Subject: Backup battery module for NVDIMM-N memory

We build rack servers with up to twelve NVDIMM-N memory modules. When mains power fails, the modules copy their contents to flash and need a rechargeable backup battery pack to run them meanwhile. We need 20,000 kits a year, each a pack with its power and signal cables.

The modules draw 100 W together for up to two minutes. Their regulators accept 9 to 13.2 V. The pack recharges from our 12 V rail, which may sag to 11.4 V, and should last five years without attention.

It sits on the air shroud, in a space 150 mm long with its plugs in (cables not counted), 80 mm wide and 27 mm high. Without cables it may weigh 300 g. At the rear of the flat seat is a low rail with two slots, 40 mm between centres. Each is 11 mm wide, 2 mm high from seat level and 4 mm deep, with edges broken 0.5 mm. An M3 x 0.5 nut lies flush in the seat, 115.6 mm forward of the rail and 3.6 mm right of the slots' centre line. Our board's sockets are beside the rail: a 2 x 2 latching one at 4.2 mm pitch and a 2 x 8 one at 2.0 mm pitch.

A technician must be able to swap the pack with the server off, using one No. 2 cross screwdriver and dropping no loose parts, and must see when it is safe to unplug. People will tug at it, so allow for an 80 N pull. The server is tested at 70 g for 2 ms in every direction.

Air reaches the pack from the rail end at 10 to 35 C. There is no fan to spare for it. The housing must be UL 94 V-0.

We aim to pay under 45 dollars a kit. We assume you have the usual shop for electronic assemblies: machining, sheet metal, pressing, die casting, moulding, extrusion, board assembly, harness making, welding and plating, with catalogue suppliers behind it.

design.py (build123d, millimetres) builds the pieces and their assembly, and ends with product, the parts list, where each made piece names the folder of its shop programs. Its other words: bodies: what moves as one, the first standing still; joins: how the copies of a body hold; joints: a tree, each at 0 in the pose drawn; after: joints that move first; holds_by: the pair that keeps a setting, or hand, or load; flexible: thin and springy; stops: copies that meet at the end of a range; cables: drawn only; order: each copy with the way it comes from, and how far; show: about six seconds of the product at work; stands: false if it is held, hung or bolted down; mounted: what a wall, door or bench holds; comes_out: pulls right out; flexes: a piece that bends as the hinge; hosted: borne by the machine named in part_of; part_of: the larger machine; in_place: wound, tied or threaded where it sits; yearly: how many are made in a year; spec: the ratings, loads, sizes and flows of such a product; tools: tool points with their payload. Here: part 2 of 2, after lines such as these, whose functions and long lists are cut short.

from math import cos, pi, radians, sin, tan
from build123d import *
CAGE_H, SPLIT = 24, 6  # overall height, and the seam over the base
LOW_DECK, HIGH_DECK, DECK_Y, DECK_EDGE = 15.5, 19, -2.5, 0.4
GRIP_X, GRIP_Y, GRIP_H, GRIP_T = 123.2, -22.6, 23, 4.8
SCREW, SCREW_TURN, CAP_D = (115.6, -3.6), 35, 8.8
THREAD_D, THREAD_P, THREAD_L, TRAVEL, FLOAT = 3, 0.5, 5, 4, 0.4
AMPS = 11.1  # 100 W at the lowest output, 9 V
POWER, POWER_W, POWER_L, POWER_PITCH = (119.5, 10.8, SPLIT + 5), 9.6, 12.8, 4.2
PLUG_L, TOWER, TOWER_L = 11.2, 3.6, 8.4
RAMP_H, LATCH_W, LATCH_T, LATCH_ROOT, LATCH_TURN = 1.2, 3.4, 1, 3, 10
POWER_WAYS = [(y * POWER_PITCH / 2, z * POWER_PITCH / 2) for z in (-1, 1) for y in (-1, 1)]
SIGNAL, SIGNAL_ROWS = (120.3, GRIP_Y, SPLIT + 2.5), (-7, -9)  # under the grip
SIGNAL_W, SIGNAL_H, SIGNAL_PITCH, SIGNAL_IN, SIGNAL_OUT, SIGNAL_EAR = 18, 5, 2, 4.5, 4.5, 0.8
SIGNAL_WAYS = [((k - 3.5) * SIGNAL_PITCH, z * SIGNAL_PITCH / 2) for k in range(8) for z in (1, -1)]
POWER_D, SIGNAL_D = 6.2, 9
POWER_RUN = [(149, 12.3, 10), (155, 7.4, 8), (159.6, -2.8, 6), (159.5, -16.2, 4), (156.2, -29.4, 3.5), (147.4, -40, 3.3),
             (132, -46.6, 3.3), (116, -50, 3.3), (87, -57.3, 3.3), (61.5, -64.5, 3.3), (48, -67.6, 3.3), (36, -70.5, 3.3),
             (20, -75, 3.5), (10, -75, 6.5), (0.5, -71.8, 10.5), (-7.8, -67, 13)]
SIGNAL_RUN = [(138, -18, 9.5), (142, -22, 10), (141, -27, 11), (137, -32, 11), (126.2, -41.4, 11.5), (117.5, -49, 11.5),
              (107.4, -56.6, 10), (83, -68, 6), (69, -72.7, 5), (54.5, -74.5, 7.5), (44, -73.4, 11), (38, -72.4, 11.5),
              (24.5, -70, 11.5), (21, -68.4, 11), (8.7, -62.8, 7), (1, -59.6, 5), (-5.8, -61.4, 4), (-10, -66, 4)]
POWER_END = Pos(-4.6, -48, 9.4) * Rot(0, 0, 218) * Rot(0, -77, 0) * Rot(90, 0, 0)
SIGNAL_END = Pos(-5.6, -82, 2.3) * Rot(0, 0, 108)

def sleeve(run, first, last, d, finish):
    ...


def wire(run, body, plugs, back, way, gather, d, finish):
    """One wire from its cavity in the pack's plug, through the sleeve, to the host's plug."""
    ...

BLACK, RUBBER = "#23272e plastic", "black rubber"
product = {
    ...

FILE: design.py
    "joins": [
        ["Cover-1", "Base-1", "weld"],  # ultrasonic
        ["Label-1", "Nose-1", "glue"], ["Light pipe-1", "Nose-1", "press"],
        *[[link, f"Cell-{n}", "weld"] for link, n in (("Minus link-1", 1), ("Bridge-1", 1), ("Bridge-1", 2), ("Bridge-2", 2), ("Bridge-2", 3),
                                                      ("Plus link-1", 3))],  # laser welds
        *[["Thermal fuse-1", link, "weld"] for link in ("Minus link-1", "Return strap-1")],  # by laser too: an iron would trip it
        *[[copy, "Board-1", "solder"] for copy in ("Ferrule-1", "Power header-1", "Signal header-1", "Pin header-1", "Plus link-1", "Return strap-1")],
        *[["Sense flex-1", copy, "solder"] for copy in ("Pin header-1", "Bridge-1", "Bridge-2")],
        *[[f"Insulator-{n}", link, "glue"] for n, link in ((1, "Bridge-1"), (1, "Plus link-1"), (2, "Bridge-2"), (2, "Minus link-1"))],
        *[["Strap sleeve-1", copy, "glue"] for copy in ("Return strap-1", "Insulator-1")],
        *[[f"Pole ring-{n}", f"Cell-{n}", "glue"] for n in (1, 2, 3)],
        *[["Sense flex-1", copy, "glue"] for copy in ("Fuse bead-2", "Cell bead-1")],  # its thermistors are bedded in them
        *[[f"Fuse bead-{n}", copy, "glue"] for n in (1, 2) for copy in ("Cell-1", "Cell-2")],
        *[[f"Cell bead-{n}", copy, "glue"] for n in (1, 2) for copy in ("Cell-2", "Cell-3")],
        *[[f"Bed bead-{n}", copy, "glue"] for n in (1, 2) for copy in ("Base-1", f"Cell-{n}", f"Cell-{n + 1}")],
        ["Partition bead-1", "Cell-3", "glue"], ["Partition bead-1", "Base-1", "glue"],
    ],

    "joints": [
        {"name": "screw", "type": "turn-slide", "on": "frame", "moves": "screw", "at": [*SCREW, SPLIT], "axis": [0, 0, -1], "range": [0, TRAVEL]},
        {"name": "power plug", "type": "slide", "on": "frame", "moves": "power plug", "at": POWER, "axis": [1, 0, 0], "range": [0, 10],
         "comes_out": True, "after": {"latch": LATCH_TURN}, "holds_by": ["Plug latch-1", "Power header-1"]},
        {"name": "latch", "type": "hinge", "on": "power plug", "moves": "latch", "at": Vector(POWER) + (LATCH_ROOT, 0, POWER_W / 2 + 0.7), "axis": [0, 1, 0],
         "range": [0, LATCH_TURN], "flexes": "Plug latch-1"},
        {"name": "signal plug", "type": "slide", "on": "frame", "moves": "signal plug", "at": SIGNAL, "axis": [1, 0, 0], "range": [0, 10],
         "comes_out": True, "holds_by": ["Signal plug-1", "Signal header-1"]},
    ],
    "stops": [{"joint": "screw.slide", "at": TRAVEL, "between": ["Captive screw-1", "Ferrule-1"]},
              {"joint": "power plug", "at": 0, "between": ["Power plug-1", "Power header-1"]}, {"joint": "signal plug", "at": 0, "between": ["Signal plug-1", "Signal header-1"]}],
    "cables": [
        *[wire(POWER_RUN, "power plug", (Location(POWER), POWER_END), PLUG_L - 2, way, (0.5, 0.5), 2, RUBBER if way[1] > 0 else "yellow rubber")
          for way in POWER_WAYS],  # 18 AWG
        *[wire(SIGNAL_RUN, "signal plug", (Location(SIGNAL), SIGNAL_END), SIGNAL_OUT - 1, way, (0.3, 0.8), 1.3, RUBBER if k else "#c8284a plastic")
          for k, way in enumerate(SIGNAL_WAYS)],  # 26 AWG
        sleeve(POWER_RUN, 0, 2, 5.6, RUBBER), sleeve(POWER_RUN, 2, 4, 7, "black plastic"),
        sleeve(POWER_RUN, 4, 11, POWER_D, "#3c3a1e plastic"), sleeve(POWER_RUN, 11, 15, POWER_D, RUBBER),
        sleeve(SIGNAL_RUN, 0, 3, 6.8, RUBBER), sleeve(SIGNAL_RUN, 3, 4, 8, "black plastic"), sleeve(SIGNAL_RUN, 4, 13, SIGNAL_D, "#202028 rubber"),
        sleeve(SIGNAL_RUN, 13, 14, 8, "black plastic"), sleeve(SIGNAL_RUN, 14, 17, 6.8, RUBBER),
    ],
    "order": [
        {"group": "board", "steps": [
            {"put": ["Board-1"]},
            {"put": ["Ferrule-1", "Captive screw-1", "Cap-1"], "from": [0, 0, 1], "travel": 10},
            {"put": ["Power header-1", "Signal header-1", "Pin header-1"], "from": [0, 0, 1], "travel": 10}]},
        {"group": "nose", "steps": [
            {"put": ["Nose-1"]},
            {"put": ["Light pipe-1"], "from": [0, 0, -1], "travel": 12},
            {"put": ["Label-1"], "from": [0, 0, 1], "travel": 6}]},
        {"group": "strap", "steps": [
            {"put": ["Return strap-1"]},
            {"put": ["Strap sleeve-1"], "from": [-1, 0, 0], "travel": 60}]},
        {"group": "cells", "steps": [
            {"put": ["Cell-1", "Cell-2", "Cell-3"]},
            {"put": ["Pole ring-1", "Pole ring-3"], "from": [0, 1, 0], "travel": 5},
            {"put": ["Pole ring-2"], "from": [0, -1, 0], "travel": 5},
            {"put": ["Thermal fuse-1"], "from": [0, 0, 1], "travel": 10},
            {"put": ["Bridge-1", "Plus link-1"], "from": [0, 1, 0], "travel": 8},
            {"put": ["Bridge-2", "Minus link-1"], "from": [0, -1, 0], "travel": 5},
            {"put": ["Insulator-1"], "from": [0, 1, 0], "travel": 5},
            {"put": ["@strap"], "from": [0, 1, 0], "travel": 8},
            {"put": ["Insulator-2"], "from": [0, -1, 0], "travel": 5}]},
        {"put": ["Base-1"]},
        {"put": ["Limiter-1"], "from": [0, 0, 1], "travel": 8},
        {"put": ["@board"], "from": [0, 0, 1], "travel": 20},
        {"put": ["@nose"], "from": [0, 0, 1], "travel": 20},
        {"put": ["Nose screw-1", "Nose screw-2"], "from": [0, 0, -1], "travel": 15},
        {"put": ["Bed bead-1", "Bed bead-2"], "from": [0, 0, 1], "travel": 20},  # dispensed on the floor
        {"put": ["@cells"], "from": [0, 0, 1], "travel": 25},  # out of their welding nest; the feet are soldered once the cells lie in their saddles
        {"put": ["Fuse bead-1", "Fuse bead-2", "Cell bead-1", "Cell bead-2", "Partition bead-1"], "in_place": "poured"},
        {"put": ["Sense flex-1"], "from": [0, 0, 1], "travel": 5},  # soldered to the header while it is dead, then to the tabs
        {"put": ["Cover-1"], "from": [0, 0, 1], "travel": 20},
        {"put": ["Power plug-1", "Plug latch-1", "Signal plug-1"], "from": [1, 0, 0], "travel": 15},
        {"put": ["Host power plug-1", "Signal plug-2", "Power tag-1", "Signal tag-1"], "from": [0, 0, 1], "travel": 10},  # they come on their cables
    ],
    "show": [
        {"move": {"screw.slide": TRAVEL, "screw.turn": 360 * TRAVEL / THREAD_P}, "seconds": 1.5},
        {"light": True, "seconds": 1},
        {"light": False, "seconds": 0.3},
        {"move": {"latch": LATCH_TURN}, "seconds": 0.4},
        {"move": {"power plug": 10, "signal plug": 10}, "seconds": 0.8},
        {"move": {"screw.slide": 0, "screw.turn": 0}, "seconds": 1.2},
        {"move": {"power plug": 0, "signal plug": 0}, "seconds": 0.6},
        {"move": {"latch": 0}, "seconds": 0.2},
    ],
    "spec": {
        "size": [None, None, CAGE_H], "grams": 220, "volts": 10.8, "watts": 100,
        "mates": [["Captive screw-1", "M3"]],
        "swap": {"pull": [1, 0, 0], "grip": "Nose-1", "release": "screw", "tools": True, "undo": ["Captive screw-1"]},
        "loads": [{"on": "Nose-1", "newtons": 100, "way": [1, 0, 0], "at": [GRIP_X - GRIP_T, GRIP_Y, HIGH_DECK]},  # a hard pull on the grip
                  {"on": "Power header-1", "newtons": 60, "way": [-1, 0, 0], "at": POWER}],  # plugging in
        "air": {"in": [-1, 0, 0], "watts": 0.8, "rise": 10},  # while it charges; the heat of a save soaks into the cells
        "amps": {copy: AMPS for copy in ("Plus link-1", "Bridge-1", "Bridge-2", "Minus link-1", "Return strap-1")},
    },
}
